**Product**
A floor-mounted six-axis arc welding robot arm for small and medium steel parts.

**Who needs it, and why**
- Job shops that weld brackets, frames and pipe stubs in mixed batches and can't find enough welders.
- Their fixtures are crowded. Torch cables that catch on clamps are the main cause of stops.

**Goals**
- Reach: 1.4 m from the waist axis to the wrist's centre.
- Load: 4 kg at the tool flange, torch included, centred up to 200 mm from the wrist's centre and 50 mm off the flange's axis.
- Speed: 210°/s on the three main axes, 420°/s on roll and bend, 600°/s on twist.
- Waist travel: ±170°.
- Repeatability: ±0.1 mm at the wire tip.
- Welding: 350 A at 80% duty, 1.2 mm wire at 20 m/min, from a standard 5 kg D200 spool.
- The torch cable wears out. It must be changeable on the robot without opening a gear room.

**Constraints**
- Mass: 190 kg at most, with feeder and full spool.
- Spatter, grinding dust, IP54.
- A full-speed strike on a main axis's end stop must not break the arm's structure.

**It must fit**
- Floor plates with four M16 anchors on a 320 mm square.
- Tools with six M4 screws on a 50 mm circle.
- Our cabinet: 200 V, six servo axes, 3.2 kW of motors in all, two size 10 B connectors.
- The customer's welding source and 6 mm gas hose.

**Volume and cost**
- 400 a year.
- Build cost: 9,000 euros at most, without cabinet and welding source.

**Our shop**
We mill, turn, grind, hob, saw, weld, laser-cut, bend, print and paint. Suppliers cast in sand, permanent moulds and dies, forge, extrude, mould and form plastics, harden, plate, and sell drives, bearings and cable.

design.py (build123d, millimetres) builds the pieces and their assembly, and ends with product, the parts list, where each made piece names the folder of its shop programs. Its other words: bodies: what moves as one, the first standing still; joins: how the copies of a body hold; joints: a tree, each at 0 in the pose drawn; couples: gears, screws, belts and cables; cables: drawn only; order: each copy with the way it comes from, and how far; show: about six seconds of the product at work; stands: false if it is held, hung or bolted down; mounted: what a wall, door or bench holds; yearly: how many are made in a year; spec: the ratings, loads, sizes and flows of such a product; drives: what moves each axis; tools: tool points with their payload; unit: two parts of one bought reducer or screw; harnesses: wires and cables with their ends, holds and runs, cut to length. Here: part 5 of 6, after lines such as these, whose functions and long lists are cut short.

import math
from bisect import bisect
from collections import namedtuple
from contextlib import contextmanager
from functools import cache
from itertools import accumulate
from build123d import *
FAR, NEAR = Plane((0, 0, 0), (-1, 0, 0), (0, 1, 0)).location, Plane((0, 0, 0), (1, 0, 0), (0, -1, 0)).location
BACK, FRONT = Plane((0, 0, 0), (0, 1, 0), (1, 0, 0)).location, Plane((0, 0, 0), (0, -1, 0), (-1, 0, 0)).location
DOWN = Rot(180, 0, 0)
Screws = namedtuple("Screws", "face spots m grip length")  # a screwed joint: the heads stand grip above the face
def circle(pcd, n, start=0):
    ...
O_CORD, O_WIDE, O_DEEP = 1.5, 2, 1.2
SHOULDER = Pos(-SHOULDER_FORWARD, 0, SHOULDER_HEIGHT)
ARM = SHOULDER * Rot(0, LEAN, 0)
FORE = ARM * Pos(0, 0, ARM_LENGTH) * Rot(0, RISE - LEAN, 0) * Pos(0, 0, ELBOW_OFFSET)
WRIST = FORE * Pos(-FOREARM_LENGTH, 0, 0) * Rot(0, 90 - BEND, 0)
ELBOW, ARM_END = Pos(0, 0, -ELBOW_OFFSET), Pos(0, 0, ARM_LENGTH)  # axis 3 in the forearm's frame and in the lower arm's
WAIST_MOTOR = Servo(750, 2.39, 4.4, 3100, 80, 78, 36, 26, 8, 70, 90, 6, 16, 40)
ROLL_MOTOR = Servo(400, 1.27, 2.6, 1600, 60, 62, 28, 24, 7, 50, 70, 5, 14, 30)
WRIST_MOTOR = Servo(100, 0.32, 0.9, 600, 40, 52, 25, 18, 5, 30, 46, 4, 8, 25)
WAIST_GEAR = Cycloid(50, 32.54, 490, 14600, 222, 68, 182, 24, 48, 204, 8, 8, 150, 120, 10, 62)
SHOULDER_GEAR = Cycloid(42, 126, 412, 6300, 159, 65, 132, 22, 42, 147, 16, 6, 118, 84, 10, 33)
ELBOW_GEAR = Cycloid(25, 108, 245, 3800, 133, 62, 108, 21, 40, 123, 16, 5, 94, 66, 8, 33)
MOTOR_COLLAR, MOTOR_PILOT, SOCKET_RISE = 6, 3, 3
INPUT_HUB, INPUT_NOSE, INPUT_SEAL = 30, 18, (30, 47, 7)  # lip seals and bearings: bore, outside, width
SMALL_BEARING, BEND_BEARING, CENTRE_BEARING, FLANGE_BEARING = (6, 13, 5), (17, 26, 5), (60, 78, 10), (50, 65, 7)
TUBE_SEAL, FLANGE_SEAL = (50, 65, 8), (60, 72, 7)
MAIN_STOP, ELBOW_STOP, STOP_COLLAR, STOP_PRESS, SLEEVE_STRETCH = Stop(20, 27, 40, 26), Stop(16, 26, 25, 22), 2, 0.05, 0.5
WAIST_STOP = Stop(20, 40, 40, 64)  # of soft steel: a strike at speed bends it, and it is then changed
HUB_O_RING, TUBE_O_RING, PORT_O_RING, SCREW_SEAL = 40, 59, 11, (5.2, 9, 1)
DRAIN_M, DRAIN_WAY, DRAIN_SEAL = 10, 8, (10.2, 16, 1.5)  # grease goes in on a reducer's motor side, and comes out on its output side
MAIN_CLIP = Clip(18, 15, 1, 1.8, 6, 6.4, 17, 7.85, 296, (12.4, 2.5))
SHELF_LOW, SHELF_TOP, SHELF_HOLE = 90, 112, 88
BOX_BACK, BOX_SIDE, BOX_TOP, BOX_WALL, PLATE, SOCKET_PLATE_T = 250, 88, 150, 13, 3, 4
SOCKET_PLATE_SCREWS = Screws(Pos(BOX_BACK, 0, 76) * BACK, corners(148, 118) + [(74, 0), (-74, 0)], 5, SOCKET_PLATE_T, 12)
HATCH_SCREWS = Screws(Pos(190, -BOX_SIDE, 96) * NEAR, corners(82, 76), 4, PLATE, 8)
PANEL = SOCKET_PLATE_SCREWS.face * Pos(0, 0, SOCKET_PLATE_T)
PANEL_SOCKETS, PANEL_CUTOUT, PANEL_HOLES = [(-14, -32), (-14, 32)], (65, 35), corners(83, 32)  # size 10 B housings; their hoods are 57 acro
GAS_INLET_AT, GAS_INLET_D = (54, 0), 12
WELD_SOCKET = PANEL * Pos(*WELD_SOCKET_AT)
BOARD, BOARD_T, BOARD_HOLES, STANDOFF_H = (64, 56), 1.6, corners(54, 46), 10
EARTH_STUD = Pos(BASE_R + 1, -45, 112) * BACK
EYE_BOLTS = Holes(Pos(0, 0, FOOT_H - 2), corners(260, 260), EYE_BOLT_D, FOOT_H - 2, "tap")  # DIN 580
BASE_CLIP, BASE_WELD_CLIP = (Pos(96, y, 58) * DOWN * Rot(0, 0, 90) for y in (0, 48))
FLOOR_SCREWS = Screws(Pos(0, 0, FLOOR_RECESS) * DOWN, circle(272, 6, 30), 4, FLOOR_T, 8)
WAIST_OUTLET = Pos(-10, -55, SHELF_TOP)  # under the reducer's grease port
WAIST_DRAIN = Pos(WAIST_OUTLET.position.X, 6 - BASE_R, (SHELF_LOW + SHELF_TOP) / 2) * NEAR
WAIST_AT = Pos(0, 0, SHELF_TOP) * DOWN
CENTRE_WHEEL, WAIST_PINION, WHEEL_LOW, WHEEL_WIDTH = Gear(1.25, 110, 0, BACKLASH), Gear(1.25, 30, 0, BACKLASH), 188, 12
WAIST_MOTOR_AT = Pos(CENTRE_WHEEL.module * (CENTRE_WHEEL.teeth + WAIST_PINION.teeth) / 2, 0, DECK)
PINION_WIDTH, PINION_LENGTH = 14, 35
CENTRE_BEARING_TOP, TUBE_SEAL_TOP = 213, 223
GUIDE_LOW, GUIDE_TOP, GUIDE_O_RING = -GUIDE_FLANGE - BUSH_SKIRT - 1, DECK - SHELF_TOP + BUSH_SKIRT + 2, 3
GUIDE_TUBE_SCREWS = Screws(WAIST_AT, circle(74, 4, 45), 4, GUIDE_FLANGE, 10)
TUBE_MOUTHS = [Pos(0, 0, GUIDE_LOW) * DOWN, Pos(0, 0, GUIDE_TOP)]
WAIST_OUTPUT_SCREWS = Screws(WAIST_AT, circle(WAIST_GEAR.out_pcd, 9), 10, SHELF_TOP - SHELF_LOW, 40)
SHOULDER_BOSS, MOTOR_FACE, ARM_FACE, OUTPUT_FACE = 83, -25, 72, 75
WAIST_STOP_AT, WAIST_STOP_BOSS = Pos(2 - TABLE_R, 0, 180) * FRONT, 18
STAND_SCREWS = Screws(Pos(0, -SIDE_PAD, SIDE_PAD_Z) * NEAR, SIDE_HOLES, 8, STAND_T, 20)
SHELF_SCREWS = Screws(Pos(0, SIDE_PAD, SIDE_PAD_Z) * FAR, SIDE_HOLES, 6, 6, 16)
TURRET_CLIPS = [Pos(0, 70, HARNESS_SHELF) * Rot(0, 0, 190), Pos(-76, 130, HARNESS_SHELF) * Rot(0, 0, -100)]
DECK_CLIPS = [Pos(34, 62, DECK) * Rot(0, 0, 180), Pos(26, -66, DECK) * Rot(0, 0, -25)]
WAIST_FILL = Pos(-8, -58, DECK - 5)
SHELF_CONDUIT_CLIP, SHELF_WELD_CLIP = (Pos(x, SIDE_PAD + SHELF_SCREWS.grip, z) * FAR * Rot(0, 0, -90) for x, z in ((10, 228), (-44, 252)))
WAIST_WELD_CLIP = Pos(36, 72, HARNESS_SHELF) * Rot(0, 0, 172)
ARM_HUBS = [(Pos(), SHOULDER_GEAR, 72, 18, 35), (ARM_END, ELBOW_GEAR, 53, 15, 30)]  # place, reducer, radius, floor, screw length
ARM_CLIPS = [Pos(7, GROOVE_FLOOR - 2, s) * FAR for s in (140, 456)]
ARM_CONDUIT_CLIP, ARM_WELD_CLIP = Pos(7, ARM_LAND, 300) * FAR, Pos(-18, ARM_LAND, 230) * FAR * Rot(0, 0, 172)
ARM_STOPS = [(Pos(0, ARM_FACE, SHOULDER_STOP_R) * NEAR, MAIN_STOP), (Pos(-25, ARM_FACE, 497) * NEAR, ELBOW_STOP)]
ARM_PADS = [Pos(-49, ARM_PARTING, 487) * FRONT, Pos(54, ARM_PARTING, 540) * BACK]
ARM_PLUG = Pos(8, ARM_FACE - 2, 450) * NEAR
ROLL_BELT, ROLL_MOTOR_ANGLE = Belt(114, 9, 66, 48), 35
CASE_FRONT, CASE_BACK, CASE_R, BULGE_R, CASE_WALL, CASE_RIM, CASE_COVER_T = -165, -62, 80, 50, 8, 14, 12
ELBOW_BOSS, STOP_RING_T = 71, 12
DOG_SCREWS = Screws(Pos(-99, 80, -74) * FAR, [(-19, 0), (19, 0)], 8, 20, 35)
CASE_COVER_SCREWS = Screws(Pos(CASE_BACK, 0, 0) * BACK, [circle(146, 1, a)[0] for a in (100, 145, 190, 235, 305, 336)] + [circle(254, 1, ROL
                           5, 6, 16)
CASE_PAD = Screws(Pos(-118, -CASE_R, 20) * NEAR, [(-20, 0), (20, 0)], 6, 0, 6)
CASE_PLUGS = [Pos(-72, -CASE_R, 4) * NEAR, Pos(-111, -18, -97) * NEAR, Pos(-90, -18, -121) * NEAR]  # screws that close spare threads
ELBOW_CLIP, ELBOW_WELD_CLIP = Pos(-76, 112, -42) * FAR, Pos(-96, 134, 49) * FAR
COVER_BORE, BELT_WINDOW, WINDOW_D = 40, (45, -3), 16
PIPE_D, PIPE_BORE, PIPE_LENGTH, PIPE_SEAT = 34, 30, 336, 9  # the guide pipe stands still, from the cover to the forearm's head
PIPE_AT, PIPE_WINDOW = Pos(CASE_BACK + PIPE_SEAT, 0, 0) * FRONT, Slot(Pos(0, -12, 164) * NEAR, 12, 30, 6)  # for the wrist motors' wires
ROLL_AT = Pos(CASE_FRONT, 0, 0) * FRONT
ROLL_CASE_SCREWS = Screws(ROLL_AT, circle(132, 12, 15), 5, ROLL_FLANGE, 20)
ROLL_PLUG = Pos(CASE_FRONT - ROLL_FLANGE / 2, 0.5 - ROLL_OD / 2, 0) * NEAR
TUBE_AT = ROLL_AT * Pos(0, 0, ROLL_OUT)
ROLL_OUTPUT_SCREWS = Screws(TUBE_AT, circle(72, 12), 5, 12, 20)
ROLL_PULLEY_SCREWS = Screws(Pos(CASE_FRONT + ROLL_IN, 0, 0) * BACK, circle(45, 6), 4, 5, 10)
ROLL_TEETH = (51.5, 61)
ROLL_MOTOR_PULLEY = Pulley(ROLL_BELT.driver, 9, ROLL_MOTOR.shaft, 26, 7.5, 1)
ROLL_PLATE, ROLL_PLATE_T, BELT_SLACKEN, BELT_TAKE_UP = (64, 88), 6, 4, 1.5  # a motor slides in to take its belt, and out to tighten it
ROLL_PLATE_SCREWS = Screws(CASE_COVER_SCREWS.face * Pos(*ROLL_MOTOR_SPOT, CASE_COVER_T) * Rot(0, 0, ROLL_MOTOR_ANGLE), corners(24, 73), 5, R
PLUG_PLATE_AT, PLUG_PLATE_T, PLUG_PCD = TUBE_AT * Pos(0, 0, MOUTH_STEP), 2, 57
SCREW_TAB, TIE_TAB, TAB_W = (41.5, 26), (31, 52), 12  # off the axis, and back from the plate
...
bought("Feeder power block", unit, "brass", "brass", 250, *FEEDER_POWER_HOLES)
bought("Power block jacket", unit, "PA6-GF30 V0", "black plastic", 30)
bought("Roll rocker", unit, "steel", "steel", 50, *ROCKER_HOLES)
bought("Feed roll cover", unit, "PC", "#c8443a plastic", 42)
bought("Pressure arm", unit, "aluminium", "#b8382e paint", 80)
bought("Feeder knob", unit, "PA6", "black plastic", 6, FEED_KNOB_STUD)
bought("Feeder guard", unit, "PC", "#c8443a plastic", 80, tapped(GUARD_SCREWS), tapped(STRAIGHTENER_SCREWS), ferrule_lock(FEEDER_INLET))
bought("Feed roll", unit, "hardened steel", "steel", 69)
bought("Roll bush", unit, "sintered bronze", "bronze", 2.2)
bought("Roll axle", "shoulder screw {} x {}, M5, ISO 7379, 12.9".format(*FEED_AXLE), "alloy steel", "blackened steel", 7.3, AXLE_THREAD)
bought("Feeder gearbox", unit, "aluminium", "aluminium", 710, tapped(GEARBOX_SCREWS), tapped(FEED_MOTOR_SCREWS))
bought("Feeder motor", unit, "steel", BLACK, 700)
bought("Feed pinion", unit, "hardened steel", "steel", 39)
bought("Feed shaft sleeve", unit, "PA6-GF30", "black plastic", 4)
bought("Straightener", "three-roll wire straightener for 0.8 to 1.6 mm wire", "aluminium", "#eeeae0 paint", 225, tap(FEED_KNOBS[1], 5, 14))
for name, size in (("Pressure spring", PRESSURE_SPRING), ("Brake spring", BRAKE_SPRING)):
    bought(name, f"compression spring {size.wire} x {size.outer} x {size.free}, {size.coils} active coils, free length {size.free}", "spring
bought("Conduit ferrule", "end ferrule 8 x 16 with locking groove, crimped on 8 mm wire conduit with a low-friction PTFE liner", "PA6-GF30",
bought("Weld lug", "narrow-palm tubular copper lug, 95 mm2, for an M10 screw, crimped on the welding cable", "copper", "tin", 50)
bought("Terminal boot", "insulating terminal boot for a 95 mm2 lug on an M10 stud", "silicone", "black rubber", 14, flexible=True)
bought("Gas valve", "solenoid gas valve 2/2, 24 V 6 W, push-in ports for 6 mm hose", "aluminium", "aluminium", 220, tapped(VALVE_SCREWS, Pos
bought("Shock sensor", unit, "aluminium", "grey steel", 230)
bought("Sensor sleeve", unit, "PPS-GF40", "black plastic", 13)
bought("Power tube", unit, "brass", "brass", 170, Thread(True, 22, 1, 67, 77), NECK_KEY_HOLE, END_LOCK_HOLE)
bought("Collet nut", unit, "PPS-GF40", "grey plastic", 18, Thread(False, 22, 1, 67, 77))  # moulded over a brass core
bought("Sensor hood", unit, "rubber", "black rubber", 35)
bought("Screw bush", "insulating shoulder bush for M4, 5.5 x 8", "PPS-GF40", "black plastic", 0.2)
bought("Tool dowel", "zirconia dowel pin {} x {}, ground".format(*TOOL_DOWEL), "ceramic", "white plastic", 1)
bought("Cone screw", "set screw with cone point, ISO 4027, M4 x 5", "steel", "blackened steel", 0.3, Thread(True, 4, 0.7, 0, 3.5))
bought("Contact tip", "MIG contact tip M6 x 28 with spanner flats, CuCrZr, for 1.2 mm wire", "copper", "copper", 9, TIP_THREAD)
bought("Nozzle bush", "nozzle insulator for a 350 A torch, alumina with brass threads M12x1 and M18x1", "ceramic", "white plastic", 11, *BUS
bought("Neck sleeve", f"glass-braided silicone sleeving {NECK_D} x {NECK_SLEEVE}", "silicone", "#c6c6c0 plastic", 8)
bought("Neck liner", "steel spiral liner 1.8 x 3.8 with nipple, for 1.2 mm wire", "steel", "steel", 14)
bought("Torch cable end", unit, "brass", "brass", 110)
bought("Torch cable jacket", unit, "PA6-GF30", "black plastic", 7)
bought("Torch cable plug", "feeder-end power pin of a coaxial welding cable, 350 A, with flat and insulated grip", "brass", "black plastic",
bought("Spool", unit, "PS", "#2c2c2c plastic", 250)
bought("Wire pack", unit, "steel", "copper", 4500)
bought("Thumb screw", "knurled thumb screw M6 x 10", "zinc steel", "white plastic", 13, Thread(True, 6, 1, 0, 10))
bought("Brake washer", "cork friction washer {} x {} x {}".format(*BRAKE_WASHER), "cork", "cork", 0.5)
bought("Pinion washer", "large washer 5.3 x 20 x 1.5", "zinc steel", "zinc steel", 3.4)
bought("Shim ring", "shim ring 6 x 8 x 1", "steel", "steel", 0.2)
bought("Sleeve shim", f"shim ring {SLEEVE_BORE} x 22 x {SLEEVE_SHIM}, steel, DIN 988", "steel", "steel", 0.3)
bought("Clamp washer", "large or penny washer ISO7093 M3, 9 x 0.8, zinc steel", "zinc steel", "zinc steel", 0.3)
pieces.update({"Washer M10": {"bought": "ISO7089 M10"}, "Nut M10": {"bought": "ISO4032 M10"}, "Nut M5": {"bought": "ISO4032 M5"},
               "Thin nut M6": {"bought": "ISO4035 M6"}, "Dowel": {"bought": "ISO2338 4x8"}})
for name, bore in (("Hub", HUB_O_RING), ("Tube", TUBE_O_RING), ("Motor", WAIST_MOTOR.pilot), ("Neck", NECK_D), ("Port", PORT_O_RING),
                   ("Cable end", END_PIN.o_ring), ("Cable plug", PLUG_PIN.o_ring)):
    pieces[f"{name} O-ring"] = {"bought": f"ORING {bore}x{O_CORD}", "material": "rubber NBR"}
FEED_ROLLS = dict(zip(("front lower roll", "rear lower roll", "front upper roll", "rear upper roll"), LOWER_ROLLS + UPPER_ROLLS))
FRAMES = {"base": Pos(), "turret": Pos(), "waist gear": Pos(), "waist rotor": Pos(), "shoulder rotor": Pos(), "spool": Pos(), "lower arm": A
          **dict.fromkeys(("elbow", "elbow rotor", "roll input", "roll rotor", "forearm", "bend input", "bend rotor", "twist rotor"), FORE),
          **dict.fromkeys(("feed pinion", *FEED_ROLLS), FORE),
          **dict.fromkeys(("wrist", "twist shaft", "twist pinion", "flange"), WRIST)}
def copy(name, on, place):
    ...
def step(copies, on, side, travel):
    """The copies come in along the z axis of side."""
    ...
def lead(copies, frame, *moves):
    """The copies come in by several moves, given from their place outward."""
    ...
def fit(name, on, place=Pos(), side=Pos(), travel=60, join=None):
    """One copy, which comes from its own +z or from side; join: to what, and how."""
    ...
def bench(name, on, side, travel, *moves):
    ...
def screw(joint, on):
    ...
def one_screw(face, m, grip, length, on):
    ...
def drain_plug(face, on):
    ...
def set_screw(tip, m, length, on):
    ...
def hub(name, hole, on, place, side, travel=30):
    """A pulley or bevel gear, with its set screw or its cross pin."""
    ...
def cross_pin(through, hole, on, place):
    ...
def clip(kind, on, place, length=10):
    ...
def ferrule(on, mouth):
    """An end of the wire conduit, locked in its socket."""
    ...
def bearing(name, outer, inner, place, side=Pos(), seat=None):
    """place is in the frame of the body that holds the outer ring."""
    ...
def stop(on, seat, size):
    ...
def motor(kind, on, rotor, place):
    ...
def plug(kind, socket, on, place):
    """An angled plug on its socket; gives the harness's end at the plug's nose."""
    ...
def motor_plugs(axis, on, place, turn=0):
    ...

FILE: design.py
def main_drive(kind, gear, on, output, centre, turn):
    """Seal, reducer and motor of the shoulder or the elbow."""
    servo, rotor = MOTORS[kind], f"{kind.lower()} rotor"
    at, face = centre * Pos(0, OUTPUT_FACE, 0) * FAR, centre * Pos(0, MOTOR_FACE, 0) * NEAR
    hub_at = (Pos() if kind == "Shoulder" else ARM_END) * Pos(0, OUTPUT_FACE, 0) * FAR
    housing, place = bodies[on][0], face * Rot(0, 0, turn) * DOWN
    fit("Input seal", on, face * Pos(0, 0, INPUT_SEAL[2] - 18) * DOWN, DOWN, join=(housing, "press"))
    fit(f"{kind} O-ring", on, at * Pos(0, 0, -gear.back - O_DEEP / 2))
    step([copy(f"{kind} reducer case", on, at), copy(f"{kind} reducer carrier", output, hub_at)], on, at, 80)
    joint = case_screws(gear, at)
    if gear is ELBOW_GEAR:
        fit("Stop ring", on, STOP_RING_AT, travel=40)
        joint = joint._replace(grip=joint.grip + STOP_RING_T, length=40)
    screw(joint, on)
    with bench(f"{kind.lower()} motor", on, face, 90):
        motor(kind, on, rotor, place)
        fit(f"{kind} input gear", rotor, place)
        fit("Screw seal", rotor, place * Pos(0, 0, servo.reach + INPUT_NOSE), travel=20)  # keeps the grease out of the keyway
        one_screw(place * Pos(0, 0, servo.reach), 5, INPUT_NOSE + SCREW_SEAL[2], 30, rotor)
    screw(motor_screws(servo, face), on)
    fit("Grease nipple", on, grease_fill(servo, centre), travel=20)
    return place


ends, holds, weld_holds = {}, {}, {}
fit("Base", "base")
for spot in EYE_BOLTS.spots:
    fit("Eye bolt", "base", EYE_BOLTS.face * Pos(*spot) * Rot(0, 0, 90), travel=170)
holds["base"], weld_holds["base"] = clip("Main", "base", BASE_CLIP), clip("Weld", "base", BASE_WELD_CLIP)
drain_plug(WAIST_DRAIN, "base")
fit("Port O-ring", "base", WAIST_OUTLET * Pos(0, 0, -O_DEEP / 2))
fit("Earth washer", "base", EARTH_STUD, travel=120)
pieces["Earth screw"] = {"bought": "ISO4762 M6x10", "finish": "zinc steel"}
fit("Earth screw", "base", EARTH_STUD * Pos(0, 0, 1.5), travel=120)
with bench("turret", "turret", Pos(), 120):
    fit("Turret", "turret")
    stop("turret", WAIST_STOP_AT, WAIST_STOP)
    fit("Tube seal", "turret", Pos(0, 0, TUBE_SEAL_TOP) * DOWN, travel=80, join=("Turret-1", "press"))
    bearing("Centre bearing", "turret", "waist gear", Pos(0, 0, CENTRE_BEARING_TOP) * DOWN, seat="Turret-1")
    fit("Waist O-ring", "turret", WAIST_AT * Pos(0, 0, -WAIST_GEAR.back - O_DEEP / 2))
    step([copy("Waist reducer case", "turret", WAIST_AT), copy("Waist reducer carrier", "base", WAIST_AT),
          copy("Waist input gear", "waist gear", Pos(0, 0, WHEEL_LOW))], "turret", DOWN, 80)
    screw(case_screws(WAIST_GEAR, WAIST_AT), "turret")
    with bench("guide tube", "base", DOWN, 130):
        fit("Guide tube", "base", Pos(0, 0, SHELF_TOP))
        fit("Tube O-ring", "base", Pos(0, 0, SHELF_TOP + GUIDE_O_RING + O_WIDE / 2), travel=130)
    screw(GUIDE_TUBE_SCREWS, "base")
    for mouth in TUBE_MOUTHS:
        fit("Tube bush", "base", Pos(0, 0, SHELF_TOP) * mouth, travel=20, join=("Guide tube-1", "snap"))
screw(WAIST_OUTPUT_SCREWS, "base")
WAIST_SERVO = WAIST_MOTOR_AT * Rot(0, 0, 90) * DOWN
fit("Motor O-ring", "turret", WAIST_MOTOR_AT * Pos(0, 0, -O_DEEP / 2))
with bench("waist motor", "turret", Pos(), 80):
    motor("Waist", "turret", "waist rotor", WAIST_SERVO)
    fit("Waist pinion", "waist rotor", WAIST_SERVO * Pos(0, 0, MOTOR_COLLAR + PINION_LENGTH) * DOWN, DOWN)
    fit("Pinion washer", "waist rotor", WAIST_SERVO * Pos(0, 0, MOTOR_COLLAR + PINION_LENGTH))
    one_screw(WAIST_SERVO * Pos(0, 0, MOTOR_COLLAR + PINION_LENGTH), 5, 1.5, 16, "waist rotor")
screw(motor_screws(WAIST_MOTOR, WAIST_MOTOR_AT), "turret")
fit("Grease nipple", "turret", WAIST_FILL, travel=20)
SHOULDER_SERVO = main_drive("Shoulder", SHOULDER_GEAR, "turret", "lower arm", SHOULDER, 0)
with bench("lower arm", "lower arm", FAR, 80):
    fit("Lower arm", "lower arm")
    for centre, _, _, floor, _ in ARM_HUBS:
        drain_plug(hub_drain(centre, floor), "lower arm")
        fit("Hub O-ring", "lower arm", centre * Pos(0, OUTPUT_FACE + O_DEEP / 2, 0) * NEAR)
    for seat, size in ARM_STOPS:
        stop("lower arm", seat, size)
    for seat in ARM_PADS:
        fit("Stop buffer", "lower arm", seat)
    one_screw(ARM_PLUG, 6, 0, 6, "lower arm")
screw(arm_screws(*ARM_HUBS[0]), "lower arm")
with bench("elbow", "elbow", NEAR, 80):
    fit("Elbow housing", "elbow")
    step([copy("Roll reducer housing", "elbow", ROLL_AT), copy("Roll reducer output", "forearm", ROLL_AT), copy("Roll wave generator", "roll input", ROLL_AT)],
         "elbow", FRONT, 80)
    screw(ROLL_CASE_SCREWS, "elbow")
    one_screw(ROLL_PLUG, 5, 0, 8, "elbow")
    fit("Roll pulley", "roll input", ROLL_PULLEY_SCREWS.face, travel=90)
    screw(ROLL_PULLEY_SCREWS, "roll input")
    ROLL_BELT_AT = ROLL_PULLEY_SCREWS.face * Pos(0, 0, sum(ROLL_TEETH) / 2) * Rot(0, 0, ROLL_MOTOR_ANGLE)
    fit("Roll belt", "elbow", ROLL_BELT_AT)
    fit("Elbow cover", "elbow", CASE_COVER_SCREWS.face)
    screw(CASE_COVER_SCREWS, "elbow")
    fit("Cover bush", "elbow", CASE_COVER_SCREWS.face, travel=25, join=("Elbow cover-1", "snap"))
    ROLL_SERVO = ROLL_PLATE_SCREWS.face * Pos(0, 0, ROLL_PLATE_T) * Rot(0, 0, 90) * DOWN
    with bench("roll motor", "elbow", BACK, 60):
        motor("Roll", "elbow", "roll rotor", ROLL_SERVO)
        fit("Roll motor plate", "elbow", ROLL_PLATE_SCREWS.face, DOWN)
        screw(motor_screws(ROLL_MOTOR, ROLL_SERVO * DOWN, 12), "elbow")
        hub("Roll motor pulley", pulley_lock(ROLL_MOTOR_PULLEY), "roll rotor",
            ROLL_SERVO * Pos(0, 0, ROLL_SERVO.position.X - ROLL_BELT_AT.position.X - belt_middle(ROLL_MOTOR_PULLEY)), Pos())
    screw(ROLL_PLATE_SCREWS, "elbow")
    fit("Window plug", "elbow", CASE_COVER_SCREWS.face * Pos(*BELT_WINDOW, CASE_COVER_T), travel=12, join=("Elbow cover-1", "press"))
    holds["elbow"], weld_holds["elbow"] = clip("Main", "elbow", ELBOW_CLIP), clip("Weld", "elbow", ELBOW_WELD_CLIP)
    screw(CASE_PAD, "elbow")
    for place in CASE_PLUGS:
        one_screw(place, 6, 0, 6, "elbow")
    with bench("feeder bracket", "elbow", BACK, 60):
        fit("Feeder bracket", "elbow", BRACKET_AT)
        fit("Gas valve", "elbow", VALVE_SCREWS.face, DOWN)
        screw(VALVE_SCREWS, "elbow")
        one_screw(BRACKET_PLUG, 6, 0, 6, "elbow")
    screw(BRACKET_SCREWS, "elbow")
    holds["far"], holds["near"] = (clip("Branch", "elbow", place, 8) for place in FEEDER_CLIPS)
    fit("Feeder insulator", "elbow", Pos(0, 0, FEEDER_SHELF), BACK, 180)
    with bench("feeder", "elbow", BACK, 200):
        step([copy(name, "elbow", Pos()) for name in ("Feeder frame", "Feeder power block", "Power block jacket", "Pressure arm", "Roll rocker")], "elbow", BACK, 200)
        screw(POWER_BLOCK_SCREWS, "elbow")
        step([copy("Feeder gearbox", "elbow", Pos()), copy("Feeder motor", "elbow", FEED_MOTOR_AT),
              *(copy(name, "feed pinion", FEED_PINION_AT) for name in ("Feed pinion", "Feed shaft sleeve"))], "elbow", NEAR, 60)
        screw(GEARBOX_SCREWS, "elbow")
        screw(FEED_MOTOR_SCREWS, "elbow")
        for on, place in FEED_ROLLS.items():
            roll = [copy(name, on, place * Rot(0, 0, 180 / FEED_WHEEL.teeth * ("lower" in on))) for name in ("Feed roll", "Roll bush")]
            lead(roll, FORE, *[(0, 0, 2)] * ("upper" in on), (0, 30, 0))  # the upper ones drop into mesh
            fit("Roll axle", "elbow", place, travel=30)
        fit("Feed roll cover", "elbow", side=FAR, travel=40)
        screw(ROLL_COVER_SCREWS, "elbow")
        for name, joint in (("Feeder guard", GUARD_SCREWS), ("Straightener", STRAIGHTENER_SCREWS)):
            fit(name, "elbow")
            screw(joint, "elbow")
        fit("Pressure spring", "elbow", FEED_KNOBS[0] * Pos(0, 0, 10))
        fit("Nut M5", "elbow", FEED_KNOBS[1])  # locks the straightener's setting
        step([copy("Feeder knob", "elbow", place) for place in FEED_KNOBS], "elbow", Pos(), 40)
    for spot in FEEDER_BOLTS.spots:
        fit("Washer M10", "elbow", FEEDER_BOLTS.face * Pos(*spot, FEEDER_BOLTS.grip - 2), travel=10)
    screw(FEEDER_BOLTS, "elbow")
    ELBOW_SERVO = main_drive("Elbow", ELBOW_GEAR, "elbow", "lower arm", ELBOW, 180)
    fit("Stop dog", "elbow", DOG_SCREWS.face)
    screw(DOG_SCREWS, "elbow")
screw(arm_screws(*ARM_HUBS[1]), "lower arm")

fit("Forearm tube", "forearm", TUBE_AT)
screw(ROLL_OUTPUT_SCREWS, "forearm")
fit("Pipe bush", "forearm", TUBE_AT * Pos(0, 0, ROLL_OUTPUT_SCREWS.grip), travel=180, join=("Forearm tube-1", "press"))
fit("Dowel", "forearm", TUBE_AT * MARK_DOWEL * Pos(0, 0, -4), travel=15, join=("Forearm tube-1", "press"))
fit("Zero block", "forearm", TUBE_AT * Pos(0, 0, 1), FAR)
screw(MARK_SCREWS._replace(face=TUBE_AT * MARK_SCREWS.face), "forearm")
one_screw(TUBE_AT * TUBE_PLUG, 6, 0, 6, "forearm")

holds["deck far"], holds["deck near"] = (clip("Deck", "turret", place) for place in DECK_CLIPS)
fit("Harness shelf", "turret", SHELF_SCREWS.face)
screw(SHELF_SCREWS, "turret")
holds["waist"], holds["shelf"] = (clip("Main", "turret", place, 8) for place in TURRET_CLIPS)
conduit_holds = {"turret": clip("Deck", "turret", SHELF_CONDUIT_CLIP, 8)}
holds["arm low"], holds["arm high"] = (clip("Main", "lower arm", place) for place in ARM_CLIPS)
for n, (axis, on, servo, turn) in enumerate((("Waist", "turret", WAIST_SERVO, 180), ("Shoulder", "turret", SHOULDER_SERVO, 180),
                                             ("Elbow", "elbow", ELBOW_SERVO, 180), ("Roll", "elbow", ROLL_SERVO, 0)), 1):
    ends[f"motor {n}"], ends[f"encoder {n}"] = motor_plugs(axis, on, servo, turn)
ends["feeder"] = plug("Feeder", "Feeder frame-1", "elbow", FEED_SOCKET)
fit("Guide pipe", "elbow", PIPE_AT, travel=320, join=("Cover bush-1", "press"))  # the wrist's wires are threaded through it and tied on first
fit("Plug plate", "forearm", PLUG_PLATE_AT, travel=120)
screw(PLUG_PLATE_SCREWS, "forearm")

BEND_AT, BEND_HUB = SLOPE * Pos(0, BEND_OUT_Y, 0) * NEAR, Pos(0, BEND_OUT_Y, 0) * NEAR
APEX = Pos(0, PINION_Y, 0)
PINION_AT = APEX * Rot(0, 0, 180 / RING_PINION.teeth - 90)
WRIST_SERVOS = [joint.face * Rot(0, 0, 180) for joint in MOTOR_PLATE_SCREWS]
with bench("forearm", "forearm", FRONT, 60):
    fit("Forearm", "forearm")
    for place in (FOREARM_PLUG, *HEAD_PLUGS):
        one_screw(place, 6, 0, 6, "forearm")
    fit("Dowel", "forearm", HEAD_FACE * Pos(*HEAD_DOWEL[0], -4), travel=15, join=("Forearm-1", "press"))
    fit("Exit bush", "forearm", Pos(HEAD_FLOOR, 0, 0) * FRONT, DOWN, join=("Forearm-1", "press"))
    with bench("bend reducer", "forearm", NEAR, 60):
        races = [copy(f"Bend bearing {part}", body, FRAMES[body].inverse() * FORE * BEND_AT * Pos(0, 0, z))
                 for on, z in (("wrist", -BEND_OUT_LENGTH), ("forearm", -BEND_LENGTH - BEND_BEARING[2]))
                 for part, body in (("outer ring", on), ("inner ring", "bend input"))]
        step([copy("Bend reducer housing", "forearm", BEND_AT), copy("Bend reducer output", "wrist", BEND_HUB),
              copy("Bend wave generator", "bend input", BEND_AT), *races], "forearm", NEAR, 60)
        bearing("Shaft bearing", "wrist", "twist shaft", APEX * FAR * Pos(0, 0, BEVEL_BACK), DOWN, "Bend reducer output-1")
        bearing("Shaft bearing", "bend input", "twist shaft", BEND_AT * Pos(0, 0, -BEND_SHAFT_END), DOWN, "Bend wave generator-1")
    screw(BEND_CASE_SCREWS, "forearm")
    hub("Bend pulley", pulley_lock(BEND_PULLEY), "bend input", SLOPE * Pos(0, BEND_BELT_Y - belt_middle(BEND_PULLEY), 0) * FAR, Pos())
    with bench("wrist", "wrist", NEAR, 40):
        fit("Wrist housing", "wrist")
        for z, side in ((BEARINGS_LOW, Pos()), (RING_TOP, DOWN)):  # back to back
            bearing("Flange bearing", "wrist", "flange", Pos(0, 0, z) * side, side, "Wrist housing-1")
        fit("Bearing retainer", "wrist", RETAINER_SCREWS.face)
        screw(RETAINER_SCREWS, "wrist")
    screw(BEND_OUTPUT_SCREWS, "wrist")
    with bench("twist shaft", "wrist", NEAR, 100):
        fit("Twist shaft", "twist shaft", Pos(0, TWIST_SHAFT_Y, 0) * FAR)
        hub("Bevel pinion", BEVEL_LOCK, "twist shaft", APEX * FAR, DOWN)
        fit("Shim ring", "twist shaft", APEX * FAR * Pos(0, 0, BEVEL_BACK - SHIM), travel=70)  # chosen to set the bevel pinion's depth
    lead([copy("Bevel wheel", "twist pinion", PINION_AT * DOWN)], WRIST, (0, -1.8, 0), (0, 0, 0.7), (0, -40, 0))
    with bench("pinion", "wrist", DOWN, 70):
        fit("Pinion sleeve", "wrist", APEX)
        bearing("Shaft bearing", "wrist", "twist pinion", APEX * Pos(0, 0, SLEEVE_FLOOR), DOWN, "Pinion sleeve-1")
        bearing("Shaft bearing", "wrist", "twist pinion", APEX * Pos(0, 0, -BEVEL_BACK - SMALL_BEARING[2]), Pos(), "Pinion sleeve-1")
        fit("Pinion shaft", "twist pinion", PINION_AT, DOWN, 70)
        fit("Shim ring", "twist pinion", APEX * Pos(0, 0, -BEVEL_BACK), travel=20)
        fit("Sleeve shim", "wrist", SLEEVE_AT, DOWN)
    cross_pin("Bevel wheel-1", BEVEL_LOCK, "twist pinion", PINION_AT * DOWN)
    fit("Hollow flange", "flange", Pos(), DOWN)
    lead([copy("Flange nut", "flange", Pos(0, 0, RING_TOP))], WRIST, (0, 0, 12), (0, -70, 0))
    fit("Clamp washer", "wrist", SLEEVE_CLAMP.face * Pos(*SLEEVE_CLAMP.spots[0], SLEEVE_FLOOR - PINION_SLEEVE.start), travel=20)
    screw(SLEEVE_CLAMP, "wrist")
    set_screw(SLEEVE_LOCK * Pos(0, 0, PINION_Y + SLEEVE_D / 2 - CHEEK_OUT), 4, 10, "wrist")
    fit("Seal cover", "wrist", SEAL_COVER_SCREWS.face)
    screw(SEAL_COVER_SCREWS, "wrist")
    one_screw(RING_PLUG, 4, 0, 6, "wrist")
    fit("Flange seal", "wrist", Pos(0, 0, RING_LOW - SEAL_COVER_T + 1), DOWN, join=("Seal cover-1", "press"))
    fit("Cable bush", "flange", travel=70, join=("Hollow flange-1", "snap"))
    fit("Gear cap", "wrist", CAP_SCREWS.face, travel=20)
    screw(CAP_SCREWS, "wrist")
    fit("Shim ring", "twist shaft", Pos(0, BEND_OUT_Y + BEND_SHAFT_END, 0) * FAR)
    hub("Twist pulley", pulley_lock(TWIST_PULLEY), "twist shaft", Pos(0, TWIST_BELT_Y + belt_middle(TWIST_PULLEY), 0) * FAR * DOWN, DOWN)
    for axis, plate, servo, y in zip(("Bend", "Twist"), MOTOR_PLATE_SCREWS, WRIST_SERVOS, (BEND_BELT_Y, TWIST_BELT_Y)):
        wheel, rotor = PULLEYS[f"{axis} motor pulley"], f"{axis.lower()} rotor"
        with bench(f"{axis.lower()} motor", "forearm", FAR, 130):
            motor("Wrist", "forearm", rotor, servo)
            fit("Wrist motor plate", "forearm", servo)
            screw(motor_screws(WRIST_MOTOR, servo * DOWN, 10), "forearm")
            hub(f"{axis} motor pulley", pulley_lock(wheel), rotor, servo * Pos(0, 0, y - belt_middle(wheel) - WRIST_MOTOR_FACE), Pos())
        fit(f"{axis} belt", "forearm", SLOPE * Pos(0, y, 0) * NEAR, DOWN)  # hooked on the motor's pulley, then slid onto the plain one
        screw(plate, "forearm")
for joint in HEAD_SCREWS:
    screw(joint, "forearm")

weld_holds["waist"], weld_holds["shelf"] = (clip("Weld", "turret", place, 8) for place in (WAIST_WELD_CLIP, SHELF_WELD_CLIP))
weld_holds["arm"] = clip("Weld", "lower arm", ARM_WELD_CLIP, 8)
weld_holds["base"]["after"] = "@socket plate"
fit("Weld lug", "elbow", WELD_STUD, FAR, 40)
fit("Washer M10", "elbow", WELD_STUD * Pos(0, 0, LUG_T), travel=20)
one_screw(WELD_STUD, 10, LUG_T + 2, 16, "elbow")
benches[-1].append({"put": [copy("Terminal boot", "elbow", WELD_STUD)], "in_place": "threaded"})
joins.append(["Terminal boot-1", "Weld lug-1", "press"])
with bench("socket plate", "base", BACK, 60):
    fit("Socket plate", "base", SOCKET_PLATE_SCREWS.face)
    for spot in PANEL_SOCKETS:
        step([copy(f"Socket {part}", "base", PANEL * Pos(*spot)) for part in ("housing", "insert")], "base", BACK, 40)
        screw(Screws(PANEL * Pos(*spot), PANEL_HOLES, 4, 4, 8), "base")
    fit("Gas inlet", "base", PANEL * Pos(*GAS_INLET_AT))
    fit("Gas inlet nut", "base", PANEL * Pos(*GAS_INLET_AT, -SOCKET_PLATE_T) * DOWN)
    fit("Weld socket", "base", WELD_SOCKET)
    fit("Weld socket nut", "base", WELD_SOCKET * Pos(0, 0, -SOCKET_PLATE_T) * DOWN)
screw(SOCKET_PLATE_SCREWS, "base")
BOARD_AT = HATCH_SCREWS.face * DOWN * Pos(0, 0, STANDOFF_H)
with bench("battery hatch", "base", NEAR, 60):
    fit("Battery hatch", "base", HATCH_SCREWS.face)
    step([copy("Board standoff", "base", HATCH_SCREWS.face * DOWN * Pos(*spot)) for spot in BOARD_HOLES], "base", FAR, 20)
    screw(Screws(HATCH_SCREWS.face, BOARD_HOLES, 3, PLATE, 8), "base")
    fit("Battery board", "base", BOARD_AT)
    screw(Screws(BOARD_AT, BOARD_HOLES, 3, BOARD_T, 6), "base")
screw(HATCH_SCREWS, "base")
fit("Base floor", "base", FLOOR_SCREWS.face)
screw(FLOOR_SCREWS, "base")
conduit_holds["lower arm"] = clip("Deck", "lower arm", ARM_CONDUIT_CLIP, 8)
fit("Side cover", "forearm", SIDE_COVER_SCREWS.face)
screw(SIDE_COVER_SCREWS, "forearm")

for spot in TOOL_DOWELS:
    fit("Tool dowel", "flange", TOOL_FACE * Pos(*spot, -5.5), join=("Hollow flange-1", "glue"))
fit("Torch insulator", "flange", TOOL_FACE)
fit("Torch mount", "flange", TOOL_FACE)
step([copy("Screw bush", "flange", TOOL_FACE * Pos(*spot, TOOL_SCREWS.grip - 1)) for spot in TOOL_SCREWS.spots], "flange", DOWN, 80)
screw(TOOL_SCREWS, "flange")
with bench("cable plug", "elbow", FRONT, 300, (0, -WIRE_LINE, 0), (0, 0, 240)):  # pushed in through the guide pipe
    fit("Torch cable plug", "elbow", FEEDER_OUTLET)
    fit("Cable plug O-ring", "elbow", FEEDER_OUTLET * Pos(0, 0, PLUG_GROOVE + O_WIDE / 2), DOWN, 10)
screw(CLAMP_SCREW, "elbow")
fit("Grommet", "flange", TOOL_FACE * LEAD_HOLE, travel=15, join=("Torch mount-1", "snap"))
with bench("shock sensor", "flange", DOWN, 80):
    step([copy(name, "flange", SENSOR_SCREWS.face) for name in ("Shock sensor", "Sensor sleeve", "Power tube", "Collet nut")], "flange", DOWN, 80)
    fit("Neck O-ring", "flange", SENSOR_SCREWS.face * Pos(0, 0, NECK_O_RING + O_WIDE / 2))
screw(SENSOR_SCREWS, "flange")
with bench("cable end", "flange", Pos(), 180):
    step([copy(name, "flange", SENSOR_SCREWS.face) for name in ("Torch cable end", "Torch cable jacket")], "flange", Pos(), 60)
    fit("Cable end O-ring", "flange", SENSOR_SCREWS.face * Pos(0, 0, END_GROOVE + O_WIDE / 2), travel=10)
set_screw(SENSOR_SCREWS.face * END_FLAT.floor, 6, 6, "flange")
with bench("neck", "flange", DOWN, 110):
    fit("Torch neck", "flange", NECK_AT)
    for name in ("Neck sleeve", "Neck liner"):  # both follow the bend as they are pushed on
        benches[-1].append({"put": [copy(name, "flange", NECK_AT)], "in_place": "threaded"})
fit("Cone screw", "flange", SENSOR_SCREWS.face * NECK_KEY_AT, travel=12)
fit("Sensor hood", "flange", SENSOR_SCREWS.face, travel=90, join=("Shock sensor-1", "press"))  # the rubber is stretched on
TIP = NECK_AT * NECK_END
for name, z in (("Tip body", 0), ("Nozzle bush", 3), ("Contact tip", TIP_SEAT), ("Nozzle", 7)):
    fit(name, "flange", TIP * Pos(0, 0, z))

with bench("spool stand", "turret", NEAR, 60):
    fit("Spool stand", "turret", STAND_SCREWS.face)
    fit("Spool guard", "turret", GUARD_AT)
    step([copy("Guard washer", "turret", SPOOL_AT * Pos(*spot)) for spot in SPOOL_GUARD_SCREWS.spots], "turret", NEAR, 40)
    screw(SPOOL_GUARD_SCREWS, "turret")
    fit("Spool spindle", "turret", SPOOL_AT)
    screw(SPINDLE_SCREWS, "turret")
    fit("Conduit holder", "turret", HOLDER_SCREWS.face)
    screw(HOLDER_SCREWS, "turret")
    fit("Conduit fitting", "turret", CONDUIT_INLET, travel=30)
    fit("Nut M10", "turret", CONDUIT_INLET * Pos(0, 0, -PLATE) * DOWN, travel=20)
screw(STAND_SCREWS, "turret")
ferrule("turret", CONDUIT_MOUTH)
ferrule("elbow", FEEDER_INLET)
with bench("spool hub", "spool", NEAR, 100):
    fit("Spool hub", "spool", SPOOL_AT)
    one_screw(SPOOL_AT * DRIVE_PIN, 6, 0, 10, "spool")
    fit("Thin nut M6", "spool", SPOOL_AT * DRIVE_PIN * Pos(0, 0, SPOOL_HUB.start - SPOOL_SEAT) * DOWN, travel=15)
brake_stack = [SPOOL_AT * Pos(0, 0, z) for z in accumulate((BRAKE_FLOOR, BRAKE_WASHER[2], PLATE, BRAKE_SPRING.fitted))]
for name, place in zip(("Brake washer", "Keyed washer", "Brake spring", "Brake knob"), brake_stack):
    fit(name, "turret", place)
set_screw(brake_stack[-1] * Pos(SPINDLE_THREAD.d / 2, 0, KNOB_LOCK.face.position.Z) * BACK, 4, 8, "turret")
step([copy(name, "spool", SPOOL_AT * Pos(0, 0, SPOOL_SEAT)) for name in ("Spool", "Wire pack")], "spool", NEAR, 100)
fit("Spool nut", "spool", SPOOL_AT * Pos(0, 0, SPOOL_SEAT + SPOOL_W))
fit("Thumb screw", "spool", SPOOL_AT * Pos(*SPOOL_LOCK[0], SPOOL_SEAT + SPOOL_W))  # its tip bears on the spool, and jams the nut


# ================================================================ wiring
# The controller and the welding source stand in cabinets of their own; their cables end at the base's sockets.
# 200 V, three phases, from six servo amplifiers: power socket to motors 1 to 6 (4.4, 6, 3.2, 2.6, 0.9 and 0.9 A; three times that for seconds).
# Motors 1 and 2 have that socket's eight 20 A contacts.
# 24 V from the brake relays: power socket to the six spring brakes, 0.4 A each. The stop button drops the amplifiers' contactor and these relays.
# 5 V from the amplifiers, with RS-485 data: signal socket to the six encoders, 0.1 A each, in twisted pairs. Each screen has a contact in every plug.
# 3.6 V from the battery board: to the six encoders, which go on counting turns while the robot is off.
# 24 V from the welding source: power socket to the feeder's motor (3.3 A) and the gas valve (0.25 A).
# The feeder's speed pulses, and the shock sensor's contact in the stop circuit: signal socket to the feeder's plug, in a screened cable.
# From the feeder's terminals the contact goes on through the torch cable's pigtail and its two cores to the sensor.
# Welding current, 350 A at 80% duty: the source's cable comes to the weld socket on the base; the weld lead loops in the base,
# rises through axis 1 and runs outside the arm to the feeder's power block, then torch cable, power tube, neck and tip.
# The lead is six fine-stranded 16 mm2 cores, loose in one sleeve so that it bends and twists, and joined in the socket and in the lug.
# It is 20 across; its clips and the bore of axis 1 are sized for that.
# Gas: inlet, valve, power block, torch cable, neck, nozzle.
# Outside the castings every bundle runs in a closed sleeve of silicone-coated glass cloth, which sheds spatter.
def fore(*spot):
    return point(FORE, *spot)


def around(x, r, angle):
    """A point at r from axis 4, so many degrees up from y."""
    return fore(x, *circle(2 * r, 1, angle)[0])


def end(on, by, place, **words):
    return {"on": on, "by": by, "at": point(place), "out": way(place), **words}


for n, (name, spot) in enumerate(zip(("power", "signal"), PANEL_SOCKETS), 1):
    ends[name] = end(f"Socket housing-{n}", "heavy-duty 42", PANEL * Pos(*spot, -14) * DOWN, drawn=f"Socket insert-{n}", amps=10, keyed="by coding pins",
                     fitted_in_place=True)
for name, (family, angle) in WRIST_PLUGS.items():  # pairs whose rear halves are snapped into the plug plate
    ends[name] = {"by": f"{family} 2x4", "at": around(PLUG_PLATE_AT.position.X - PLUG_PLATE_T, PLUG_PCD / 2, angle), "out": way(FORE * BACK),
                  "row": way(FORE * Rot(angle, 0, 0)), "mates": f"{name.capitalize()} lead.plug", "body": "forearm", "keyed": "by colour and label",
                  "fitted_in_place": True}
ends.update({
    "gas in": end("Gas inlet-1", "fitting", PANEL * Pos(*GAS_INLET_AT, -18) * DOWN),
    "gas out": end("Gas valve-1", "fitting", FORE * VALVE_SCREWS.face * VALVE_PORTS[0]),
    "valve": end("Gas valve-1", "lead", FORE * VALVE_SCREWS.face * Pos(0, 18, -36) * FAR),
    "earth": end("Earth screw-1", "ring M6", Pos(EARTH_STUD.position) * Pos(1.5, 0, 0) * DOWN, row=way(EARTH_STUD)),
    "battery": {"board": "Battery board-1", "ref": "J1"}})
# The wrist motors' wires lie still in the guide pipe, leave it by its window, and take the roll in a slack coil round it.
COIL_R, COIL_ANGLE, COIL_START, COIL_END, COIL_LEAN = 30, 630, -236, PLUG_PLATE_AT.position.X + TIE_TAB[1] - 3, 30
coil = [around(COIL_END + (COIL_START - 16 - COIL_END) * angle / COIL_ANGLE, COIL_R, 180 - angle) for angle in range(COIL_ANGLE - 90, 0, -60)]
holds["pipe"] = {"tie": "Guide pipe-1", "at": around(COIL_START, PIPE_D / 2 + 4.7, 180 - COIL_ANGLE), "along": way(FORE * BACK)}
holds["tube"] = {"tie": "Plug plate-1", "at": around(COIL_END, TIE_TAB[0] - PLUG_PLATE_T - 4.7, 180), "along": way(FORE * Rot(0, COIL_LEAN, 0))}

wires, cables = [], [{"kind": "black high-flex PU robot hose 6x4", "d": 6, "from": "gas in", "to": "gas out"}]
for n, (servo, gauge) in enumerate(zip([*MOTORS.values(), WRIST_MOTOR], (16, 16, 18, 20, 22, 22)), 1):
    leads = [("U", gauge, "red", servo.amps), ("V", gauge, "white", servo.amps), ("W", gauge, "black", servo.amps), ("PE", gauge, "green-yellow", 0),
             ("BRAKE", 24, "yellow", 0.4), ("BRAKE_RETURN", 24, "blue", 0.4)]
    at_base = [*range(4 * n - 3, 4 * n + 1), 23 + 2 * n, 24 + 2 * n]
    at_motor = range(1, 7) if n < 5 else (1, 2, 5, 6, 4, 8)  # an empty column parts the phases from the brake
    wires += [[f"{net}{n}", f"power.{a}", f"motor {n}.{b}", f"AWG{awg} {colour} PTFE flex", amps]
              for a, b, (net, awg, colour, amps) in zip(at_base, at_motor, leads)]
    cores = [("5V_", "red", 0.1), ("0V_", "black", 0.1), ("DATA_A", "blue", 0.01), ("DATA_B", "white", 0.01), ("SCREEN", "bare", 0)]
    cables.append({"kind": "2x2x0.14 screened robot cable", "d": 4, "from": "signal", "to": f"encoder {n}",
                   "cores": [[f"{net}{n}", str(5 * n - 5 + pin), str(pin), colour, amps] for pin, (net, colour, amps) in enumerate(cores, 1)]})
    wires += [[net, f"battery.{2 * n - 1 + k}", f"encoder {n}.{6 + k}", f"AWG26 {colour} PTFE flex", 0.001]
              for k, (net, colour) in enumerate((("VBAT", "orange"), ("GND", "brown")))]
wires += [["PE", "power.42", "earth.1", "1.5 mm2 green-yellow", 0],
          ["FEED_A", "power.37", "feeder.1", "AWG20 red PTFE flex", 3.3], ["FEED_B", "power.38", "feeder.2", "AWG20 black PTFE flex", 3.3],
          ["VALVE", "power.39", "valve.1", "AWG24 red PTFE flex", 0.25], ["VALVE_RETURN", "power.40", "valve.2", "AWG24 black PTFE flex", 0.25]]
FEEDER_CORES = [("PULSE_24V", "red"), ("PULSE_0V", "black"), ("PULSE", "white"), ("SHOCK_A", "brown"), ("SHOCK_B", "blue"), ("SCREEN", "bare")]
cables.append({"kind": "5x0.14 screened robot cable", "d": 4.7, "from": "signal", "to": "feeder",
               "cores": [[net, str(28 + pin), str(pin), colour, 0.02 * (net != "SCREEN")] for pin, (net, colour) in enumerate(FEEDER_CORES, 3)]})
SHOCK_CORES = [["SHOCK_A", "1", "1", "brown", 0.02], ["SHOCK_B", "2", "2", "blue", 0.02]]
WAIST_LOOP, SHOULDER_LOOP, ELBOW_LOOP = 478, 480, 330
WELD_AMPS, WELD_CORES, WELD_CORE_MM2 = round(350 * math.sqrt(0.8)), 6, 16
WELD_MM2 = WELD_CORES * WELD_CORE_MM2


def run(*via):
    return {"via": list(via), "cover": "sleeve"}


runs = [
    run("power", 195, "base"), run("signal", 205, "base"), ["gas in", 205, [190, 62, 105], [150, 35, 75], "base"],
    run("battery", 175, [185, -35, 85], "base"), ["power", 160, [200, -34, 50], [160, -45, 62], "earth"],
    run("base", WAIST_LOOP, [40, 25, 44], [-10, 55, 42], [-55, 25, 44], [-38, -10, 60], [-9, 0, 120], [-9, 0, 220], [-4, 20, 282], "waist"),
    run("waist", 265, [30, 128, 325], [105, 115, 305], [136, 60, 290], "motor 1"),
        run("waist", 265, [25, 125, 330], [100, 115, 350], [130, 60, 355], "encoder 1"),
    run("waist", 260, [18, 118, 314], [56, 132, 314], [76, 126, 280], [56, 104, 244], "deck far"), run("deck far", 132, "deck near"),
    run("deck near", 250, [-20, -112, 280], [-80, -121, 355], "motor 2"), run("deck near", 280, [-20, -130, 280], [-80, -185, 360], "encoder 2"),
    run("waist", 113, [-20, 115, 296], "shelf"),
    run("shelf", SHOULDER_LOOP, [-160, 145, 330], [-165, 150, 410], [-90, 135, 463], "arm low"), run("arm low", 318, "arm high"),
    run("arm high", ELBOW_LOOP, point(ARM, 12, 126, 530), fore(-35, 130, -120), "elbow"),
    run("elbow", 135, fore(-45, 134, 12), "motor 4"), run("elbow", 200, fore(-50, 132, 5), fore(25, 138, 12), "encoder 4"),
    run("elbow", 386, fore(-58, 118, -4), fore(-22, 75, -18), fore(-18, 25, -14), fore(-50, 3, -9), fore(-196, 0, -9), "pipe"),
    run("pipe", 354, around(COIL_START - 18, 24, -50), *coil, "tube"),
    run("tube", 68, around(-296, 30, -130), around(-310, 29, -90), "motor 5"),
    run("tube", 95, around(-292, 32, -130), around(-296, 31, -80), around(-308, 29, -38), "encoder 5"),
    run("tube", 123, around(-290, 34, -130), around(-292, 35, -70), around(-295, 32, -20), around(-308, 29, 14), "encoder 6"),
    run("tube", 152, around(-294, 30, -130), around(-298, 28, -60), around(-300, 29, 10), around(-309, 29, 62), "motor 6"),
    run("elbow", 180, fore(-58, 126, -2), fore(-24, 118, -14), fore(-11, 88, -44), "far"), run("far", 93, "near"),
        run("far", 110, fore(-20, -8, -36), "feeder"),
    run("near", 130, fore(-30, -85, -56), fore(-54, -86, -86), "motor 3"), run("near", 175, fore(-22, -92, -54), fore(-62, -132, -85), "encoder 3"),
    run("near", 130, fore(20, -88, -58), fore(62, -98, -72), "valve"),
    run("near", 260, fore(8, -92, -58), fore(42, -112, -100), fore(48, -112, -150), fore(60, -94, -178), "gas out")]


def wrist_lead(name, *via):
    """A wrist motor comes with a power lead and a moulded-in encoder cable, each with its plug."""
    k, side = int(name[-1]) - 5, 3.5 if name.startswith("motor") else -3.5
    outlet = FORE * WRIST_SERVOS[k] * motor_sockets(WRIST_MOTOR)[0] * Pos(0, side)
    pigtail = end(f"Wrist motor stator-{k + 1}", "lead" if side > 0 else "mould", outlet, row=way(FAR), pitch=1)
    half = {**ends[name], "out": way(FORE * FRONT), "mates": f"Arm.{name}", "fitted_in_place": False}
    return {"name": f"{name.capitalize()} lead", "after": "Twist belt-1", "ends": {"plug": half, "motor": pigtail}, "runs": [run("plug", *via, "motor")],
            "wires": [[net, to.replace(name, "plug"), f"motor.{pin}", size, amps]
                      for pin, (net, _, to, size, amps) in enumerate((w for w in wires if w[2].startswith(name)), 1 if side > 0 else 6)],
            "cables": [{**c, "from": "plug", "to": "motor", "cores": [[net, pin, pin, *rest] for net, _, pin, *rest in c["cores"]]}
                       for c in cables if c["to"] == name]}


TOOL = WRIST * TOOL_FACE
harnesses = [
    {"name": "Arm", "after": "Feeder plug-1", "ends": ends, "holds": holds, "runs": runs, "wires": wires, "cables": cables},
    wrist_lead("motor 5", 150, fore(-364, 22, -26), fore(-377, 38, -8), fore(-395, 50, -4), fore(-425, 48, -3)),

    wrist_lead("encoder 5", 122, fore(-368, 31, -6), fore(-390, 37, -3), fore(-422, 39, -3)),
    wrist_lead("motor 6", 85, fore(-363, 24, 26), fore(-382, 45, 18)), wrist_lead("encoder 6", 72, fore(-372, 32, 8), fore(-388, 37, 15)),
    {"name": "Weld lead", "after": "Weld lug-1", "holds": weld_holds,
     "ends": {"socket": end("Weld socket-1", "screw", WELD_SOCKET * Pos(0, 0, -30) * DOWN, amps=400, mm2=WELD_MM2),
              "feeder": end("Weld lug-1", "mould", FORE * WELD_STUD * Pos(0, LUG_LENGTH, 9) * FAR, amps=400, mm2=WELD_MM2)},
     "runs": [run("socket", 130, "base"),
              run("base", 830, [40, 78, 40], [-38, 98, 26], [-104, 28, 20], [-76, -68, 20], [-2, -90, 22], [39, -55, 32], [23, -15, 72], [10, 0, 120],
                  [10, 0, 225], [20, 20, 282], "waist"),
              run("waist", 225, [50, 140, 296], [52, 190, 280], [12, 190, 254], "shelf"),
              run("shelf", 740, [-175, 195, 255], [-235, 195, 360], [-150, 185, 470], "arm"),
              run("arm", 595, point(ARM, -45, 215, 370), point(ARM, -65, 275, 500), fore(-85, 220, -70), "elbow"),
              run("elbow", 255, fore(-84, 136, 110), fore(-35, 105, 150), fore(15, 62, 142), "feeder")],
     "wires": [["WELD", "socket.1", "feeder.1", f"{WELD_CORE_MM2} mm2 black PTFE flex", round(WELD_AMPS / WELD_CORES, 1)] for _ in range(WELD_CORES)]},
    {"name": "Gas link", "ends": {"valve": end("Gas valve-1", "fitting", FORE * VALVE_SCREWS.face * VALVE_PORTS[1]),
                                  "feeder": end("Feeder power block-1", "fitting", FORE * FEEDER_GAS)},
     "runs": [run("valve", 320, fore(150, -58, -112), fore(158, 0, -100), fore(135, 40, -60), fore(95, 36, -6), "feeder")],
     "cables": [{"kind": "black PU hose 6x4", "d": 6, "from": "valve", "to": "feeder"}]},
    {"name": "Feeder leads", "ends": {"socket": end("Feeder frame-1", "spring", FORE * Pos(48, -24, -34) * NEAR, pitch=2, row=way(FORE * BACK)),
                                      "motor": end("Feeder gearbox-1", "lead", FORE * FEED_GEARBOX * Pos(-30.6, 0, 42) * FRONT),
                                      "torch": end("Torch cable plug-1", "lead", FORE * Pos(CLAMP_FRONT - 8, -CABLE_GRIP / 2, WIRE_LINE) * NEAR)},
     "runs": [run("socket", 62, fore(38, -52, -24), "motor"), ["socket", 112, fore(40, -46, -22), fore(16, -48, -8), fore(-6, -30, 0), "torch"]],
     "wires": [[net, f"socket.{pin}", f"motor.{pin}", f"AWG{awg} {colour} PTFE flex", amps] for pin, (net, colour, awg, amps) in enumerate(
         [("FEED_A", "red", 20, 3.3), ("FEED_B", "black", 20, 3.3), *((*core, 26, 0.02) for core in FEEDER_CORES[:3])], 1)],
     "cables": [{"kind": "2x0.14 cable", "d": 3.2, "from": "socket", "to": "torch",
                 "cores": [[net, str(pin), *rest] for pin, (net, _, *rest) in enumerate(SHOCK_CORES, 6)]}]},
    {"name": "Torch cable", "after": "@cable end",
     "ends": {"feeder": end("Torch cable plug-1", "fitting", FORE * FEEDER_OUTLET * Pos(0, 0, CABLE_PLUG.outer[-1][-1]), amps=350),
              "torch": end("Torch cable end-1", "mould", TOOL * Pos(0, 0, MOUNT_END + CABLE_END.start) * DOWN, amps=350)},
     "runs": [["feeder", 780, fore(-200, 0, 5), fore(-392, -5, -2), fore(-470, -32, 25), fore(-535, -20, 56), fore(-592, -15, 54), fore(-625, -5, 18),
               fore(-646, 0, -33), "torch"]],
     "cables": [{"kind": "high-flex welding torch robot cable 350 A, with liner, gas way and two sensor cores", "d": TORCH_CABLE_D, "from": "feeder",
                 "to": "torch", "amps": WELD_AMPS}]},
    {"name": "Sensor lead", "ends": {"cable": end("Torch cable end-1", "lead", TOOL * Pos(10, 0, LEAD_HOLE.position.Z) * BACK),
                                     "sensor": end("Shock sensor-1", "M5 3", TOOL * Pos(22.5, 0, MOUNT_END + 7) * BACK, exit=way(TOOL * DOWN),
                                                   fitted_in_place=True)},
     "runs": [["cable", 62, point(TOOL, 32, 0, 41), point(TOOL, 41, 0, 54), "sensor"]],
     "cables": [{"kind": "2x0.14 cable", "d": 3.2, "from": "cable", "to": "sensor", "cores": SHOCK_CORES}]}]

# The welding wire runs from the spool to the feeder in a blue conduit with a low-friction liner, stiffened by a black sleeve at each end.
# At a friction of 0.1 its 620 degrees of bend raise the spool's 7 N to 21 N; the rolls grip with 81 N.
# Two clips hold it, with 750 mm between them in a loop round the shoulder; where it hangs free, its points go with the nearest link
spool_end = [["turret", point(CONDUIT_MOUTH, 0, 0, FERRULE.outer[-1][-1]), way(CONDUIT_MOUTH)], ["turret", [290, -287, 512], [1, 0.03, 0.3]],
             ["turret", [388, -277, 521], [1, 0.2, -0.2]]]
feeder_end = [["elbow", [731, 40, 688], [-0.35, -0.6, 0.7]], ["elbow", [630, 1, 768], [-0.9, -0.05, 0.45]],
              ["elbow", point(FORE * FEEDER_INLET, 0, 0, FERRULE.outer[-1][-1]), way(FORE * FEEDER_INLET * DOWN)]]
shelf_hold, arm_hold = ([on, hold["at"], hold["along"]] for on, hold in conduit_holds.items())
hanging = [["turret", [459, -225, 438], [0.05, 0.55, -0.85]], ["turret", [392, -105, 310], [-0.5, 0.75, -0.45]], ["turret", [230, 95, 238], [-0.75, 0.65, -0.15]],
           shelf_hold, ["turret", [-165, 205, 252], [-0.85, 0.25, 0.45]], ["turret", [-235, 225, 365], [0.05, 0, 1]], ["lower arm", [-130, 215, 474], [0.9, -0.2, 0.4]],
           arm_hold, ["lower arm", [305, 176, 658], [1, 0.1, 0]], ["elbow", [476, 185, 631], [1, 0, -0.22]], ["elbow", [653, 160, 599], [0.9, -0.4, 0]]]
cords = [{"d": 8, "finish": "#3f8fd0 plastic", "through": spool_end + hanging + feeder_end},
         *({"d": 13, "finish": "black rubber", "through": sleeve} for sleeve in (spool_end, feeder_end)),
         {"d": WIRE_D, "finish": "copper", "through": [["turret", point(SPOOL_AT * Rot(0, 0, INLET_ANGLE), 0, -WIRE_PACK / 2, 40), way(CONDUIT_INLET)],
                                                    ["turret", point(CONDUIT_INLET, 0, 0, CONDUIT_FITTING.start), way(CONDUIT_INLET)]]},
         {"d": WIRE_D, "finish": "copper", "through": [["flange", point(WRIST * TIP, 0, 0, z), way(WRIST * TIP)] for z in (0, WIRE_TIP)]}]

if __name__ == "__main__":
    assembly = Compound(children=[
        places["Base"][0] * make_base(),  # Base-1
        *[place * make_eye_bolt() for place in places["Eye bolt"]],  # Eye bolt
        *[place * make_clip_band(MAIN_CLIP) for place in places["Main clip band"]],  # Main clip band
        *[place * make_clip_liner(MAIN_CLIP) for place in places["Main clip liner"]],  # Main clip liner
        places["Waist stop pin"][0] * make_stop_pin(WAIST_STOP),  # Waist stop pin-1
        places["Waist stop sleeve"][0] * make_stop_sleeve(WAIST_STOP),  # Waist stop sleeve-1
        places["Stop pin"][0] * make_stop_pin(MAIN_STOP),  # Stop pin-1
        places["Stop sleeve"][0] * make_stop_sleeve(MAIN_STOP),  # Stop sleeve-1
        places["Earth washer"][0] * make_washer(6.4, 14, 1.5),  # Earth washer-1
        places["Earth screw"][0] * make_cap_screw(6, 10),  # Earth screw-1
        *[place * make_washer(*DRAIN_SEAL) for place in places["Drain seal"]],  # Drain seal
        *[place * make_washer(*SCREW_SEAL) for place in places["Screw seal"]],  # Screw seal
        places["Port O-ring"][0] * make_o_ring(PORT_O_RING),  # Port O-ring-1
        places["Turret"][0] * make_turret(),  # Turret-1
        places["Tube seal"][0] * make_lip_seal(*TUBE_SEAL),  # Tube seal-1
        places["Centre bearing outer ring"][0] * make_thin_bearing(CENTRE_BEARING, "outer ring"),  # Centre bearing outer ring-1
        places["Centre bearing inner ring"][0] * make_thin_bearing(CENTRE_BEARING, "inner ring"),  # Centre bearing inner ring-1
        places["Centre bearing balls"][0] * make_thin_bearing(CENTRE_BEARING, "balls"),  # Centre bearing balls-1
        places["Waist O-ring"][0] * make_o_ring(WAIST_GEAR.body),  # Waist O-ring-1
        places["Waist reducer case"][0] * make_reducer_case(WAIST_GEAR),  # Waist reducer case-1
        places["Waist reducer carrier"][0] * make_reducer_carrier(WAIST_GEAR),  # Waist reducer carrier-1
        places["Waist input gear"][0] * make_centre_gear(),  # Waist input gear-1
        places["Guide tube"][0] * make_guide_tube(),  # Guide tube-1
        places["Tube O-ring"][0] * make_o_ring(TUBE_O_RING),  # Tube O-ring-1
        *[place * make_tube_bush() for place in places["Tube bush"]],  # Tube bush
        places["Motor O-ring"][0] * make_o_ring(WAIST_MOTOR.pilot),  # Motor O-ring-1
        places["Waist motor stator"][0] * make_motor_stator(WAIST_MOTOR),  # Waist motor stator-1
        places["Waist motor rotor"][0] * make_motor_rotor(WAIST_MOTOR),  # Waist motor rotor-1
        places["Waist motor brake"][0] * make_motor_brake(WAIST_MOTOR),  # Waist motor brake-1
        places["Waist motor encoder"][0] * make_motor_encoder(WAIST_MOTOR),  # Waist motor encoder-1
        places["Waist pinion"][0] * make_waist_pinion(),  # Waist pinion-1
        places["Pinion washer"][0] * make_washer(5.3, 20, 1.5),  # Pinion washer-1
        *[place * make_grease_nipple() for place in places["Grease nipple"]],  # Grease nipple
        *[place * make_lip_seal(*INPUT_SEAL) for place in places["Input seal"]],  # Input seal
        places["Shoulder O-ring"][0] * make_o_ring(SHOULDER_GEAR.body),  # Shoulder O-ring-1
        places["Shoulder reducer case"][0] * make_reducer_case(SHOULDER_GEAR),  # Shoulder reducer case-1
